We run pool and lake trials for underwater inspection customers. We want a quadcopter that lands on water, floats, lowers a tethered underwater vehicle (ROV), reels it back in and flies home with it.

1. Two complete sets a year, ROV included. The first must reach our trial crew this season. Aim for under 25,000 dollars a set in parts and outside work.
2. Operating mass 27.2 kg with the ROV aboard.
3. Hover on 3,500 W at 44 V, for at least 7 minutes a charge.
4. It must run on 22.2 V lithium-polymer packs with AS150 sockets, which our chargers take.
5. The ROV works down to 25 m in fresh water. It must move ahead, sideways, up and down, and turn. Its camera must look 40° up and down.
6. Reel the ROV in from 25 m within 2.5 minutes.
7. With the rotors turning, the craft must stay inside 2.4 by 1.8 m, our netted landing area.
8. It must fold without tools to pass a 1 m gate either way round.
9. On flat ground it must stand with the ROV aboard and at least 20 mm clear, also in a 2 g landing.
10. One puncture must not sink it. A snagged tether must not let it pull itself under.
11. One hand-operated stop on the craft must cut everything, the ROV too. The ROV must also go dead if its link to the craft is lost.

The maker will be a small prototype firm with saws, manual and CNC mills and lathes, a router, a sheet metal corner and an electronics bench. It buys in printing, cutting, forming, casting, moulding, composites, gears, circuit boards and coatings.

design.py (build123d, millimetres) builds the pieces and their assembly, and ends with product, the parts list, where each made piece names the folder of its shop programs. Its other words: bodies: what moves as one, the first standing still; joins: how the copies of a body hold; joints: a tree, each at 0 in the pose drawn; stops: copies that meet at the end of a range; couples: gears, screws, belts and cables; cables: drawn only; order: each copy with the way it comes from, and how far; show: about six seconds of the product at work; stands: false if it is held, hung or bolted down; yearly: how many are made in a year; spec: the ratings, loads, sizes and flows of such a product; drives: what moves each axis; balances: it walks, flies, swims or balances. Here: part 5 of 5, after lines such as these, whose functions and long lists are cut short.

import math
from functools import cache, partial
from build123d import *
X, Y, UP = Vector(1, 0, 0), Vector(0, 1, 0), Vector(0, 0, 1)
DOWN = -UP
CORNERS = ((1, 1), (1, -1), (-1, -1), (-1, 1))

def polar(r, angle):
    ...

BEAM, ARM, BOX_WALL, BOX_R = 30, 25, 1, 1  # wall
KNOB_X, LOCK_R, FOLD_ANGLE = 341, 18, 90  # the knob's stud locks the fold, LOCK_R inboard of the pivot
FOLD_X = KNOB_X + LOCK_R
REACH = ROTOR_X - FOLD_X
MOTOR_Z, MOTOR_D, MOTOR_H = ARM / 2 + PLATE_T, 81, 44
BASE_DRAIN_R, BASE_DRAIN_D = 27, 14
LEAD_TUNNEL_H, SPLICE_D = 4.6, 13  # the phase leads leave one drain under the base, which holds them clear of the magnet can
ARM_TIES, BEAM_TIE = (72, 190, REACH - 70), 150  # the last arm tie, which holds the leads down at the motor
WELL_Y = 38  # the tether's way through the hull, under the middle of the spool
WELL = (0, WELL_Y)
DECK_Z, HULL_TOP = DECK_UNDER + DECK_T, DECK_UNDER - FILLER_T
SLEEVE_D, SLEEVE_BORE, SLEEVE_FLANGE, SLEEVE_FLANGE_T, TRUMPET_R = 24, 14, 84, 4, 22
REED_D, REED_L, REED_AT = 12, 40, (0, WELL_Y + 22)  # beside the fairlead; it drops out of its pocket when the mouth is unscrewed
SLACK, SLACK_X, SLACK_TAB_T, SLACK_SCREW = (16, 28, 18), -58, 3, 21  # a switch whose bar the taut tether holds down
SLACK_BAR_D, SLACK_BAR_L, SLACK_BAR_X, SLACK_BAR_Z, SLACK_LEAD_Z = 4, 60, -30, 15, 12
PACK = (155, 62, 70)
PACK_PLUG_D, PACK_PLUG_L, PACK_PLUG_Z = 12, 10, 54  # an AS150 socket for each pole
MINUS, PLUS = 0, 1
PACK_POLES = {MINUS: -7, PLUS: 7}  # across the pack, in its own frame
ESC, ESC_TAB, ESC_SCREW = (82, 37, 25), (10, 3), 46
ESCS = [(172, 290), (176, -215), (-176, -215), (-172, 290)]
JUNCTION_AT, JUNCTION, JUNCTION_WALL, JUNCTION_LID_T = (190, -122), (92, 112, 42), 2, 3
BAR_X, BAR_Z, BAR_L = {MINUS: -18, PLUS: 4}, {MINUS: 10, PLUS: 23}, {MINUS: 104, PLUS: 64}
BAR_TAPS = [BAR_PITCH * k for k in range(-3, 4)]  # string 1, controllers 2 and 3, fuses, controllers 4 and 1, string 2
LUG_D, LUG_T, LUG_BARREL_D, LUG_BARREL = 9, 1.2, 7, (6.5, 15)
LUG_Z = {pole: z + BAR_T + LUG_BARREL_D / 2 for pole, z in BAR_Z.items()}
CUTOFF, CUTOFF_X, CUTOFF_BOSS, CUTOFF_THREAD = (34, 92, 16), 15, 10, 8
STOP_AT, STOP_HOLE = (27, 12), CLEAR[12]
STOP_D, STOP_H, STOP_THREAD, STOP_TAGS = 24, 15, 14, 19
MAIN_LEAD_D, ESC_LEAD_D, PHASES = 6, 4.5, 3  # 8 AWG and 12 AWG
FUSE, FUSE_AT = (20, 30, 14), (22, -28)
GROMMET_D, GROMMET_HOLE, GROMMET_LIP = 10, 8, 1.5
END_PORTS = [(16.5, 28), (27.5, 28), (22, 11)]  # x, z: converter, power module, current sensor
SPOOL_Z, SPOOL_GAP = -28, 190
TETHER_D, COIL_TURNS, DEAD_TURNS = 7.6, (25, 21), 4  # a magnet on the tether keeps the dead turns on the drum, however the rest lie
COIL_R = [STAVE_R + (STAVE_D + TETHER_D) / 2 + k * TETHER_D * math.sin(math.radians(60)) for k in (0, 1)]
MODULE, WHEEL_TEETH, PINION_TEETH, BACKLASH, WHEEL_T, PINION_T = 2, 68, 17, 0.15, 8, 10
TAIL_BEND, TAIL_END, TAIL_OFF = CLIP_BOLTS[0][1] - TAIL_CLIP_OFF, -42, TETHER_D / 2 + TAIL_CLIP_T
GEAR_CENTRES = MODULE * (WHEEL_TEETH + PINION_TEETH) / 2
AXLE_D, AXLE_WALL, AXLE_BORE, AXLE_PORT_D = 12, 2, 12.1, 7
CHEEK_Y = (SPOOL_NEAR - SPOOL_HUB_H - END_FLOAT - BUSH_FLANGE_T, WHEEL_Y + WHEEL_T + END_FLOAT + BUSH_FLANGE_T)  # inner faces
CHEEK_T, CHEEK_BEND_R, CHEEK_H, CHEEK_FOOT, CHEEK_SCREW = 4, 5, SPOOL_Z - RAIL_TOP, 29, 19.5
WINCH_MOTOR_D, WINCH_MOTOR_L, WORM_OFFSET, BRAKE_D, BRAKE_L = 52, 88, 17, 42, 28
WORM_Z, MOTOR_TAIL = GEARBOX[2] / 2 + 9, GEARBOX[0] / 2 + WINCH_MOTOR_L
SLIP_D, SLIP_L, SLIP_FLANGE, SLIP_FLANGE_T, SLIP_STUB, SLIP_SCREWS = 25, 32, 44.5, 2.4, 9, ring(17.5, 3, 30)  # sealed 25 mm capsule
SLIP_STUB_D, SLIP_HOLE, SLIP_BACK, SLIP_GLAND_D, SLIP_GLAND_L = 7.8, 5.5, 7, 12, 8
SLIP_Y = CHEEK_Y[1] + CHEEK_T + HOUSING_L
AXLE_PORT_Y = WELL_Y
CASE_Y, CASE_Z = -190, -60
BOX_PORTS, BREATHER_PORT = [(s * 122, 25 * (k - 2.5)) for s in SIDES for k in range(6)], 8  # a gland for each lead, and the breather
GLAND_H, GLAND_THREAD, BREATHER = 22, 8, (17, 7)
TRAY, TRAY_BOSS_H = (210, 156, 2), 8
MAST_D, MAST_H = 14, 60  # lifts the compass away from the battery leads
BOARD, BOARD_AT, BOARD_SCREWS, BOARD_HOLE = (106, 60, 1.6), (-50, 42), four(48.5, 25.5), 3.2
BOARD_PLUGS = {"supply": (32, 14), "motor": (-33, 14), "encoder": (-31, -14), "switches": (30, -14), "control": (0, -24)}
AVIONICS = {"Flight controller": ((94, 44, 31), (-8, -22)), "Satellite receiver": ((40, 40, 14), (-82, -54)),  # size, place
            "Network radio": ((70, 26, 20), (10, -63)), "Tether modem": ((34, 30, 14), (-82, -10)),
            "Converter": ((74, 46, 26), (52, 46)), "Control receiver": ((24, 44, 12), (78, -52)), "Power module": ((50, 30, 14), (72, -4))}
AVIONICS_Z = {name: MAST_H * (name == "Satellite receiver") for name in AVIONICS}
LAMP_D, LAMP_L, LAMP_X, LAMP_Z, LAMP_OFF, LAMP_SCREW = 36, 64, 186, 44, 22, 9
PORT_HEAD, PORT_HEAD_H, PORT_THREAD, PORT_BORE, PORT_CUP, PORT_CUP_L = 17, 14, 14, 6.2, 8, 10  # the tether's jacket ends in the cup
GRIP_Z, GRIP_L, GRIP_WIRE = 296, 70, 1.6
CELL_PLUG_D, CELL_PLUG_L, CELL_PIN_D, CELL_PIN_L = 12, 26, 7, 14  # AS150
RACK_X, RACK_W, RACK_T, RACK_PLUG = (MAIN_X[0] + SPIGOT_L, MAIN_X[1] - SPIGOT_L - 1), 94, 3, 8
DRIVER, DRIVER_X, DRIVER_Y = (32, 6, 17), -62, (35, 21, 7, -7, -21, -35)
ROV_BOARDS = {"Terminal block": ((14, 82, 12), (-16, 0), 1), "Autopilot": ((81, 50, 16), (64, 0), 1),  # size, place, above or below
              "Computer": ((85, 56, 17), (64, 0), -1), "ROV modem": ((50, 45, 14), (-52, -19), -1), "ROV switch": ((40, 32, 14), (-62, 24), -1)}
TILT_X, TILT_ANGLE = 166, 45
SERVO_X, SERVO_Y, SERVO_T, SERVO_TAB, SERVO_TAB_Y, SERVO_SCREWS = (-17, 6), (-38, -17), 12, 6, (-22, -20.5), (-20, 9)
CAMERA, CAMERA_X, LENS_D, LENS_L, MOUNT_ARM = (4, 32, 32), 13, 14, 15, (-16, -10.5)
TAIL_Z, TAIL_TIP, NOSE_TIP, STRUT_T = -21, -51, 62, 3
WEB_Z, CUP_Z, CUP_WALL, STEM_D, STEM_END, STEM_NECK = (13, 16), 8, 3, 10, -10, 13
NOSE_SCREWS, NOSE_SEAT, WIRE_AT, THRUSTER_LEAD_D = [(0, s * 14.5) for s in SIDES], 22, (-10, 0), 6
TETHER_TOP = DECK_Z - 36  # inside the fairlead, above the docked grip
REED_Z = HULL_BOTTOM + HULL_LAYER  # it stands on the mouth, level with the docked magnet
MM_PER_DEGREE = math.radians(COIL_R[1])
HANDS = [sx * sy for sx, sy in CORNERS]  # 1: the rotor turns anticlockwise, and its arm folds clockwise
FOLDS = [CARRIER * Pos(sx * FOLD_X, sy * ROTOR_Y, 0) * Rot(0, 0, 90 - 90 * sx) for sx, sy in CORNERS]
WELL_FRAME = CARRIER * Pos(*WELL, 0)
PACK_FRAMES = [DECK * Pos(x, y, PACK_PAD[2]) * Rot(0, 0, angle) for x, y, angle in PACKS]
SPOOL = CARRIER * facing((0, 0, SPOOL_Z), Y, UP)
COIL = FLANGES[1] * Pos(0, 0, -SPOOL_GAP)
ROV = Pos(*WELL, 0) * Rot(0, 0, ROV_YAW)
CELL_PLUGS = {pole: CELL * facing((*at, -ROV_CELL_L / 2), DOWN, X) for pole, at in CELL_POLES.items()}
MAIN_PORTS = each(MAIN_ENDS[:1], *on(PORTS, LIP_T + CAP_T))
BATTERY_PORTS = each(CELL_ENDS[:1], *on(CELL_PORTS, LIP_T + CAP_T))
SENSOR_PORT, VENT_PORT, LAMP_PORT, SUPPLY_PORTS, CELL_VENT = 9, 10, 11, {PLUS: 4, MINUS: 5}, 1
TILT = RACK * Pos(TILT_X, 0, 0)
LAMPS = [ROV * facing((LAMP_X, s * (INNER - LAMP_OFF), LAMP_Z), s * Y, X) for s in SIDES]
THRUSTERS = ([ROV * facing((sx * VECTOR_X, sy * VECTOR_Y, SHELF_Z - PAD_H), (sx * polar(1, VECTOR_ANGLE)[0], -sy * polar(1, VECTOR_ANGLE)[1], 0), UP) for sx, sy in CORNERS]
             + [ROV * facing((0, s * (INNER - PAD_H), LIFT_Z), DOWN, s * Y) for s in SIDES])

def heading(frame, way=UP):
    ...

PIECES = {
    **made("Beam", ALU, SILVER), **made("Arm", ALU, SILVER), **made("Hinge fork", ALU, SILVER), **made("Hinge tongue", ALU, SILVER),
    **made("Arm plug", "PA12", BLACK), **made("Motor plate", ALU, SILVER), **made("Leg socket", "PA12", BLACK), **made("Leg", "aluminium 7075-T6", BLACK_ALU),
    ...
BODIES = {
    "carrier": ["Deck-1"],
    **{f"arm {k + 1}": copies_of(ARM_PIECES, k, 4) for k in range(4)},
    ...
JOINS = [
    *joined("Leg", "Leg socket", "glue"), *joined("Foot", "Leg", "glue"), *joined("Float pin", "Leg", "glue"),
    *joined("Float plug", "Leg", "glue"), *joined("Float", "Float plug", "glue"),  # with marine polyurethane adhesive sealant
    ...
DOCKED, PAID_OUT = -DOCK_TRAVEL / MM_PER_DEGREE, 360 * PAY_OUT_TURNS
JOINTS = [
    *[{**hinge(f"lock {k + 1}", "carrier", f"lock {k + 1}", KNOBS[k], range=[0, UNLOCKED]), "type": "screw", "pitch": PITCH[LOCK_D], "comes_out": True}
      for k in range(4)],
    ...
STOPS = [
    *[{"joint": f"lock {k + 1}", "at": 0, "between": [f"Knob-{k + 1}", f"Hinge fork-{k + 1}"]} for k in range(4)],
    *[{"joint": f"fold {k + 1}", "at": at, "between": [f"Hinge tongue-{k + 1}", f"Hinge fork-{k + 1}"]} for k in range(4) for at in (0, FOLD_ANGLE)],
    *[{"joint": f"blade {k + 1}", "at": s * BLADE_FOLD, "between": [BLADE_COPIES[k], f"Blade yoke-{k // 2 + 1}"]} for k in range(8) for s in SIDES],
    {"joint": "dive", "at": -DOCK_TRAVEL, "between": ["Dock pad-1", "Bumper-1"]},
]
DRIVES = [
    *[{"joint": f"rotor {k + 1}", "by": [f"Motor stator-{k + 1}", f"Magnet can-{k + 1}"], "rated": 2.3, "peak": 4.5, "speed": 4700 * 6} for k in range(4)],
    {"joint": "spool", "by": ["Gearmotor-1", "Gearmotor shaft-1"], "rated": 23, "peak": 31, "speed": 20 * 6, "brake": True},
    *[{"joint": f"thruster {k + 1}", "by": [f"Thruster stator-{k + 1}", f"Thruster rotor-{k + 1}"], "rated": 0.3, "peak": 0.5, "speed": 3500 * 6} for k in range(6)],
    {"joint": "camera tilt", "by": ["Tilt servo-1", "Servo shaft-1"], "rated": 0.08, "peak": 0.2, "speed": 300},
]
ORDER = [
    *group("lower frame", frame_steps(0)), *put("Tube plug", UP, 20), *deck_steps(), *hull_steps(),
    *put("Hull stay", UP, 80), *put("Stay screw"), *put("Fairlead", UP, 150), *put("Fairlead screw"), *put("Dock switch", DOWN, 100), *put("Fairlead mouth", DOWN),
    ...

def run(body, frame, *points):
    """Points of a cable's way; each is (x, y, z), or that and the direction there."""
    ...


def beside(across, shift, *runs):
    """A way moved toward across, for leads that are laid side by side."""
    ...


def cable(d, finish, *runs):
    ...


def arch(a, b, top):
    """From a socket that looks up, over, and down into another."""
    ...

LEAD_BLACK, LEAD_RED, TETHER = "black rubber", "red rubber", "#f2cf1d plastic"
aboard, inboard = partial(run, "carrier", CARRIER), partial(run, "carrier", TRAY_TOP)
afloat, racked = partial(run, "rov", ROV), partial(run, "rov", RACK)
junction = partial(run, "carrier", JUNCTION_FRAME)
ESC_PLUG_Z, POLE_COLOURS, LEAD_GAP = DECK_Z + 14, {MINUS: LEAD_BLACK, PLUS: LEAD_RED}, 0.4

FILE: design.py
def motor_lead(k, phase):
    """Along the arm, round the fold in a slack loop, along the beam and down beside the post."""
    (sx, sy), out, (x, y) = CORNERS[k], HANDS[k], ESCS[k]
    on_arm, on_beam, in_tunnel = (ARM + ESC_LEAD_D) / 2 + 0.2, (BEAM + ESC_LEAD_D) / 2 + 0.2, MOTOR_Z + LEAD_TUNNEL_H / 2
    arm = run(f"arm {k + 1}", FOLDS[k], *[(REACH - at, 0, in_tunnel, -X) for at in (BASE_DRAIN_R + 5, MOTOR_D / 2)], *[(at, 0, on_arm, -X) for at in reversed(ARM_TIES)])
    loop = [(45, 12, 34), (0, 28, 60), (-50, 14, 44)] if sy > 0 else [(52, 28, 22), (32, 38, -20), (0, 36, -46), (-34, 36, -20), (-66, 28, 20)]
    beam = run("carrier", FOLDS[k], *[(a - LOCK_R, out * b, c) for a, b, c in loop], (-138, 0, on_beam + 1, -X), (BEAM_TIE - FOLD_X, 0, on_beam, -X))
    post = [(232, 312, -88), (256, 296, -145)] if sy > 0 else [(238, 301, -82), (274, 262, -122), (270, 226, -162)]
    down = aboard(*[(sx * a, sy * b, c) for a, b, c in [(BEAM_TIE - 38, 392, 24), (BEAM_TIE - 46, 364, -16), (BEAM_TIE + 4, 346, -48), *post]], (x + sx * ESC[0] / 2, y, ESC_PLUG_Z, -sx * X))
    return cable(ESC_LEAD_D, LEAD_BLACK, beside(Y, (phase - 1) * ESC_LEAD_D, arm, beam, down))


def from_lug(pole, tap):
    """Out through the junction box's wall."""
    return junction(*[(x, BAR_TAPS[tap], LUG_Z[pole], -X) for x in (BAR_X[pole] - LUG_BARREL[1], -JUNCTION[0] / 2 - GROMMET_LIP)])


def paired(d, pole, *points):
    """One of two leads that lie together, the plus above the minus."""
    return beside(UP, (pole - 0.5) * (d + LEAD_GAP), aboard(*points))


def controller_lead(k, pole):
    (sx, sy), (x, y) = CORNERS[k], ESCS[k]
    way = [[(110, -76, -183, (-0.4, 1, 0)), (110, 0, -186), (108, 250, -187, Y)],
           [(110, -164, -184, (-0.6, -1, 0)), (110, -196, -187, (0.4, -1, 0))],
           [(112, -148, -162, (-1, -0.5, 0.6)), (70, -160, -154), (-60, -196, -146), (-104, -211, -162, (-1, -0.3, -0.8))],
           [(108, -108, -164, (-1, 0, 0.5)), (60, -107, -158, -X), (-80, -107, -158, -X), (-114, -70, -176), (-110, 20, -186), (-108, 250, -187, Y)]][k]
    return cable(ESC_LEAD_D, POLE_COLOURS[pole], from_lug(pole, (5, 1, 2, 4)[k]), paired(ESC_LEAD_D, pole, *way, (x - sx * ESC[0] / 2, y, ESC_PLUG_Z, sx * X)))


def pack_pole(k, pole, way):
    return run("carrier", PACK_FRAMES[k], (PACK[0] / 2 + PACK_PLUG_L, PACK_POLES[pole], PACK_PLUG_Z, way))


def string_leads(packs, tap, minus_way, link_way, plus_way):
    """Minus bar to the first pack's minus, its plus to the second pack's minus, and that pack's plus to the main switch."""
    return [cable(MAIN_LEAD_D, LEAD_BLACK, from_lug(MINUS, tap), minus_way, pack_pole(packs[0], MINUS, -X)),
            cable(MAIN_LEAD_D, LEAD_RED, pack_pole(packs[0], PLUS, X), link_way, pack_pole(packs[1], MINUS, -X)),
            cable(MAIN_LEAD_D, LEAD_RED, from_lug(PLUS, tap), plus_way, pack_pole(packs[1], PLUS, -X))]


THROUGH_STAND = [(110, -172, -157, (-1, -0.6, 0.7)), (80, -198, -143), (58, -244, -145, (-0.2, -1, 0))]
ACROSS_DECK = [(84, -101, -138, -X), (-110, -101, -138, -X), (-180, -66, -142), (-200, 10, -145, Y)]


def socket(name, dx=0, dy=0):
    """A socket on top of a unit in the box."""
    if name in BOARD_PLUGS:
        return BOARD_AT[0] + BOARD_PLUGS[name][0], BOARD_AT[1] + BOARD_PLUGS[name][1], TRAY_BOSS_H + BOARD[2]
    size, (x, y) = AVIONICS[name]
    return x + dx, y + dy, AVIONICS_Z[name] + size[2]


def box_lead(d, outside, port, to, top):
    """From outside, up through a gland and over to a socket."""
    x, y = BOX_PORTS[port]
    return cable(d, LEAD_BLACK, outside, aboard((x, y + CASE_Y, CASE_Z - GLAND_H - 4, UP)), inboard(*arch((x, y, 20), to, top)))


def signal_lead(k):
    (sx, sy), (x, y) = CORNERS[k], ESCS[k]
    way = [[(156, 230, -140), (160, 40, -122), (146, -120, -114)], [(138, -236, -128)], [(-138, -236, -128)],
           [(-156, 240, -150), (-157, 40, -122), (-150, -180, -118)]][k]
    return box_lead(3, aboard((x - sx * 24, y, DECK_Z + ESC[2], UP), *way), (4, 0, 6, 7)[k], socket("Flight controller", sx * 38, sy * 6 + 6), (66, 56, 50, 52)[k])


def out_of_end(port, start):
    x, z = END_PORTS[port]
    return junction((x, start, z, -Y), (x, -JUNCTION[1] / 2 - GROMMET_LIP, z, -Y))

def winch_lead(d, along, port, plug, top):
    """From the brake's housing, which holds the encoder too."""
    x, y, z = -MOTOR_TAIL - along, CHEEK_Y[1] + CHEEK_T + WORM_Z - BRAKE_D / 2, SPOOL_Z - GEAR_CENTRES - WORM_OFFSET
    return box_lead(d, aboard((x, y, z, -Y), (x - 8, 40, z + 4), (x - 8, BOX_PORTS[port][1] + CASE_Y + 60, z + 8)), port, socket(plug), top)


def through_port(index):
    return run("rov", MAIN_PORTS[index], (0, 0, PORT_HEAD_H + 4, DOWN), (0, 0, -PORT_THREAD - 4, DOWN))


def thruster_lead(k):
    s, kind = ((1, 0), (-1, 0), (-1, 2), (1, 2), (1, 1), (-1, 1))[k]
    way = [[(204, 36, 102), (186, 14, 112), (130, 26, 117), (0, 30, 117), (-150, 26, 116), (-200, 26, 124), (-208, 28, 150)],
           [(-10, 88, 120), (-50, 50, 118), (-110, 38, 121), (-170, 36, 123), (-214, 38, 140), (-212, 34, 174)],
           [(-218, 40, 112), (-232, 28, 155), (-214, 22, 198)]][kind]
    driver = (21, 35, 7)[kind] * s
    return cable(THRUSTER_LEAD_D, LEAD_BLACK, run("rov", THRUSTERS[k], (*WIRE_AT, WEB_Z[1], UP), (*WIRE_AT, NOSE_TIP - 4, UP)),
                 afloat(*[(x, s * y, z) for x, y, z in way]), through_port(3 - kind if s > 0 else 6 + kind),
                 racked(*([(-104, s * 26, -8)] if kind == 0 else []), (DRIVER_X - DRIVER[0] / 2, driver, 10, X)))


def board_face(name, dx=0, dy=0):
    """A socket on the free face of a board on the ROV's rack."""
    size, (x, y), s = ROV_BOARDS[name]
    return x + dx, y + dy, s * (RACK_T / 2 + size[2])


def board_end(name, end, dy=0):
    """A socket on the rear (-1) or front (1) end of such a board."""
    size, (x, y), s = ROV_BOARDS[name]
    return x + end * size[0] / 2, y + dy, s * (RACK_T + size[2]) / 2, X


def under_terminals(y, way=UP):
    return ROV_BOARDS["Terminal block"][1][0], y, RACK_T / 2, way


def lamp_tail(k, side, way):
    return run("rov", LAMPS[k], (-LAMP_L / 2, 0, 4 * side, way))


def battery_lead(pole, inside):
    s = 1 if pole == PLUS else -1
    return cable(MAIN_LEAD_D, POLE_COLOURS[pole], run("rov", CELL_PLUGS[pole], (0, 0, CELL_PLUG_L, UP)),
                 run("rov", BATTERY_PORTS[1 - s], (0, 0, -PORT_THREAD, UP), (0, 0, PORT_HEAD_H + 4, UP)),
                 afloat((-207, s * 13, 89), (-217, s * 12, 114, UP), (-202, s * 11.5, 142)), through_port(SUPPLY_PORTS[pole]), racked(*inside))


def tether_off_coil():
    """The common tangent of the coil and the fairlead's trumpet."""
    lip, bend = (-SLEEVE_BORE / 2 - TRUMPET_R, DECK_Z + SLEEVE_FLANGE_T - TRUMPET_R), TRUMPET_R + TETHER_D / 2 + 0.4
    span = math.hypot(lip[0], SPOOL_Z - lip[1])
    angle = math.degrees(math.atan2(SPOOL_Z - lip[1], -lip[0]) - math.acos((COIL_R[1] + bend) / span))
    (nx, nz), way = polar(1, angle), (polar(1, angle - 90)[0], 0, polar(1, angle - 90)[1])
    return run("carrier", WELL_FRAME, (-COIL_R[1] * nx, 0, SPOOL_Z - COIL_R[1] * nz, way), (lip[0] + bend * nx, 0, lip[1] + bend * nz, way),
               (lip[0] + bend, 0, lip[1], DOWN), (0, 0, TETHER_TOP, DOWN))


FUSE_Z, FUSE_END = JUNCTION_WALL + CUTOFF[2], FUSE_AT[1] - FUSE[1] / 2
JACKET_END = run("rov", MAIN_PORTS[0], (0, 0, PORT_HEAD_H - PORT_CUP_L, DOWN))
CABLES = [
    *[motor_lead(k, phase) for k in range(4) for phase in range(PHASES)], *[controller_lead(k, pole) for k in range(4) for pole in (MINUS, PLUS)],
    *[signal_lead(k) for k in range(4)],
    *string_leads((0, 1), 0, paired(MAIN_LEAD_D, MINUS, *THROUGH_STAND), aboard((0, -294, -152)), paired(MAIN_LEAD_D, PLUS, *THROUGH_STAND) + aboard((20, -282, -148, -X))),
    *string_leads((2, 3), 6, aboard((119, -81, -161, UP), (142, -76, -138, X), (176, -72, -141, X)),
                  aboard((178, -86, -138), (130, -98, -132)) + paired(MAIN_LEAD_D, PLUS, *ACROSS_DECK), aboard((114, -93, -158)) + paired(MAIN_LEAD_D, MINUS, *ACROSS_DECK)),
    cable(2, LEAD_RED, junction((*STOP_AT, JUNCTION[2] + JUNCTION_LID_T - STOP_TAGS, DOWN), (*STOP_AT, FUSE_Z, DOWN))),
    cable(3, LEAD_RED, junction((BAR_X[PLUS] + LUG_BARREL[1], 0, LUG_Z[PLUS], X), (FUSE_AT[0] + 8, FUSE_END + FUSE[1], FUSE_Z + 10, -Y))),
    cable(3, LEAD_BLACK, junction((BAR_X[MINUS] - LUG_BARREL[1], 0, LUG_Z[MINUS], -X), (-42, 0, 26.5, UP), (-32, 0, 37, X), (-8, -6, 37),
                                  (FUSE_AT[0] - FUSE[0] / 2, -19.5, FUSE_Z + 12, (1, -0.5, -0.5)))),
    cable(1.5, LEAD_BLACK, junction((FUSE_AT[0] - 6, FUSE_END + FUSE[1], FUSE_Z + 6, Y), (FUSE_AT[0] - 6, FUSE_END + FUSE[1] + 6, FUSE_Z, DOWN))),
    box_lead(4, out_of_end(0, FUSE_END) + aboard((192, -204, -160), (146, -206, -130)), 2, socket("Converter", 26), 60),
    box_lead(4, out_of_end(1, FUSE_END) + aboard((202, -214, -158), (148, -224, -130)), 1, socket("Power module", 12, -6), 54),
    box_lead(3, out_of_end(2, -CUTOFF[1] / 2) + aboard((212, -191, -178, UP), (196, -188, -150), (146, -180, -124)), 3, socket("Flight controller", 28, 4), 64),
    cable(3, LEAD_BLACK, aboard((*REED_AT, REED_Z + REED_L, UP), (*REED_AT, HULL_TOP, UP), (0, 74, -210, Y), (-8, 98, -200), (-40, 98, -189),
                                (SLACK_X, WELL_Y + SLACK[1] / 2 + 14, DECK_Z + SLACK_LEAD_Z, -Y), (SLACK_X, WELL_Y + SLACK[1] / 2, DECK_Z + SLACK_LEAD_Z, -Y))),
    box_lead(4, aboard((SLACK_X, WELL_Y - SLACK[1] / 2, DECK_Z + SLACK_LEAD_Z, -Y), (-44, -8, -190), (20, -22, -190), (70, -24, -175), (112, -30, -156), (132, -70, -118)),
             5, socket("switches"), 72),
    winch_lead(5, 7, 10, "motor", 52), winch_lead(4, 21, 9, "encoder", 54),
    box_lead(4, aboard((0, SLIP_Y + SLIP_BACK + SLIP_GLAND_L, SPOOL_Z, Y), (-4, 332, -48), (-30, 310, -110), (-118, 232, -164), (-122, 100, -162), (-122, -60, -124)),
             11, socket("Tether modem", -6, 6), 66),
    *[cable(d, finish, inboard(*arch(a, b, top))) for d, finish, a, b, top in [
        (4, LEAD_RED, socket("Converter", -22), socket("supply"), 48), (3, LEAD_RED, socket("Power module", -14), socket("Flight controller", 24, 16), 50),
        (3, LEAD_RED, socket("Power module", -6, -8), socket("Network radio", 24), 48), (3, LEAD_RED, socket("Power module", -14, 10), socket("Tether modem", 10, 10), 76),
        (3, LEAD_BLACK, socket("control"), socket("Flight controller", -10, 10), 52), (3, LEAD_BLACK, socket("Control receiver"), socket("Flight controller", 22, -12), 52),
        (3, LEAD_BLACK, socket("Network radio", -24), socket("Tether modem", 8, -10), 44), (3, LEAD_BLACK, socket("Network radio"), socket("Flight controller", 8, -6), 48)]],
    cable(3, LEAD_BLACK, inboard((*socket("Satellite receiver", 20)[:2], MAST_H + 7, X), (*socket("Flight controller", -20, -14), DOWN))),
    cable(3, TETHER, run("spool", COIL, (TAIL_END, TAIL_BEND, SPOOL_GAP - TAIL_OFF, -X), (-62, 38, 160), (-40, 44, 100), (-10, 30, 76)),
          run("spool", SPOOL, (AXLE_D / 2 - 1, 0, AXLE_PORT_Y, (-1, 0, 1)), (0, 0, AXLE_PORT_Y + 14, UP), (0, 0, SLIP_Y - SLIP_L - SLIP_STUB, UP))),
    cable(TETHER_D, TETHER, tether_off_coil()),
    cable(TETHER_D, TETHER, aboard((*WELL, TETHER_TOP, DOWN)), afloat((0, 0, GRIP_Z + GRIP_L, DOWN))),
    cable(TETHER_D, TETHER, afloat((0, 0, GRIP_Z + GRIP_L, DOWN), (0, 0, GRIP_Z, DOWN), (-24, 6, 270), (-66, 20, 258), (-130, 28, 252),
                                   (-182, 30, 254, -X), (-208, 15, 234, (0, -0.6, -0.8))), through_port(0)[:1], JACKET_END),
    cable(3, TETHER, JACKET_END, through_port(0)[1:], racked((-106, -3, 16), (-96, -7, -1), board_end("ROV modem", -1, 10))),
    cable(1.5, TETHER, beside(Vector(heading(ROV, Y)), 2.3, JACKET_END, through_port(0)[1:]), racked((-106, 3, 16), (-98, 8, -1), board_end("ROV switch", -1, -13))),
    *[thruster_lead(k) for k in range(6)],
    cable(4, LEAD_BLACK, lamp_tail(0, 1, -X), afloat((110, 130, 44), (60, 84, 44), (-60, 68, 42), (-140, 58, 46), (-186, 46, 58), (-220, 22, 84), (-236, 4, 124), (-218, 0, 160)),
          through_port(LAMP_PORT), racked((-90, 2, -24), (-42, 2, -24, X), under_terminals(2))),
    cable(1.5, "white rubber", run("rov", MAIN_PORTS[LAMP_PORT], (2.2, 0, -PORT_THREAD, DOWN)),
          racked((-112, -12, -2), (-100, -17, 16), (-84, -14, 32), (0, -2, 42), (*board_face("Autopilot", -14, 4), DOWN))),
    cable(4, LEAD_BLACK, lamp_tail(0, -1, -X), afloat((137, 114, 44, -Y), (148, 60, 44), (148, -60, 44), (137, -114, 44, -Y)), lamp_tail(1, -1, X)),
    battery_lead(PLUS, [board_end("ROV switch", -1, -6)]), battery_lead(MINUS, [(-46, -11, -31, X), under_terminals(-11)]),
    cable(MAIN_LEAD_D, LEAD_RED, racked(board_end("ROV switch", 1, -6), under_terminals(18, (1, 0, 1)))),
    cable(1.5, LEAD_BLACK, racked(board_end("ROV switch", 1, 6), under_terminals(30, (1, 0, 1)))),
    cable(2, LEAD_RED, racked(board_end("ROV modem", 1, -8), under_terminals(-27))),
    *[cable(3, LEAD_RED, racked((DRIVER_X + DRIVER[0] / 2, y, board_end("Terminal block", -1)[2], X), board_end("Terminal block", -1, y))) for y in DRIVER_Y],
    *[cable(1.5, "white rubber", racked(*arch((DRIVER_X + 8, y, RACK_T / 2 + DRIVER[2]), board_face("Autopilot", -34, y / 2), 34))) for y in DRIVER_Y],
    cable(2, LEAD_RED, racked(*arch(board_face("Terminal block", 0, -12), board_face("Autopilot", -24, -12), 30))),
    cable(2, LEAD_RED, racked((*board_face("Terminal block", 0, -4), UP), (-4, -4, 24), (8, -4, 0, DOWN), board_end("Computer", -1, -4))),
    cable(3, LEAD_BLACK, racked((*board_face("ROV modem", 14, -2), DOWN), (0, -21, -32), (*board_face("Computer", -32, -21), UP))),
    cable(3, LEAD_BLACK, racked((*board_face("Computer", 34, 14), DOWN), (108, 14, -30, X), (121, 14, 0, UP), (107, 14, 29, -X), (*board_face("Autopilot", 32, 14), DOWN))),
    cable(1.5, LEAD_BLACK, run("rov", MAIN_PORTS[SENSOR_PORT], (0, 0, -PORT_THREAD, DOWN)), racked((-96, -12, 26), (0, -6, 38), (*board_face("Autopilot", -14, -4), DOWN))),
    cable(2.5, LEAD_BLACK, racked((*board_face("Autopilot", 32, -18), UP), (120, -24, 24), (TILT_X - 8, -32, SERVO_T / 2, DOWN))),
    cable(2.5, LEAD_BLACK, racked((*board_face("Computer", 34), DOWN), (118, 2, -30), (146, 6, -12)), run("camera", TILT, (CAMERA_X - 2, 6, 0, X))),
]

ROTORS_RUN, THRUSTERS_RUN = [f"rotor {k + 1}" for k in range(4)], [f"thruster {k + 1}" for k in range(6)]
product = {
    "name": "Hybrid air-water quadcopter with tethered ROV",
    "yearly": 2,
    "pieces": PIECES, "bodies": BODIES, "joins": JOINS, "joints": JOINTS, "stops": STOPS, "drives": DRIVES,
    "couples": [{"follows": "pinion", "drive": "spool", "ratio": -WHEEL_TEETH / PINION_TEETH, "between": ["Pinion-1", "Spool wheel-1"]},
                {"follows": "dive", "drive": "spool", "ratio": MM_PER_DEGREE, "drum": "Tether coil-1"}],
    "cables": CABLES, "order": ORDER,
    "balances": True, "stands": False,
    "show": [{"move": {**dict.fromkeys(THRUSTERS_RUN, 720), "camera tilt": TILT_ANGLE}, "seconds": 0.8},
             {"move": {"spool": DOCKED, "camera tilt": -TILT_ANGLE}, "seconds": 1.8},
             {"move": dict.fromkeys(ROTORS_RUN, 1440), "seconds": 1.8, "steady": True},
             {"move": {"spool": 0, **dict.fromkeys(THRUSTERS_RUN, 2160), "camera tilt": 0}, "seconds": 1.8}],
    "spec": {"grams": 27200, "volts": 44, "watts": 3500},
}
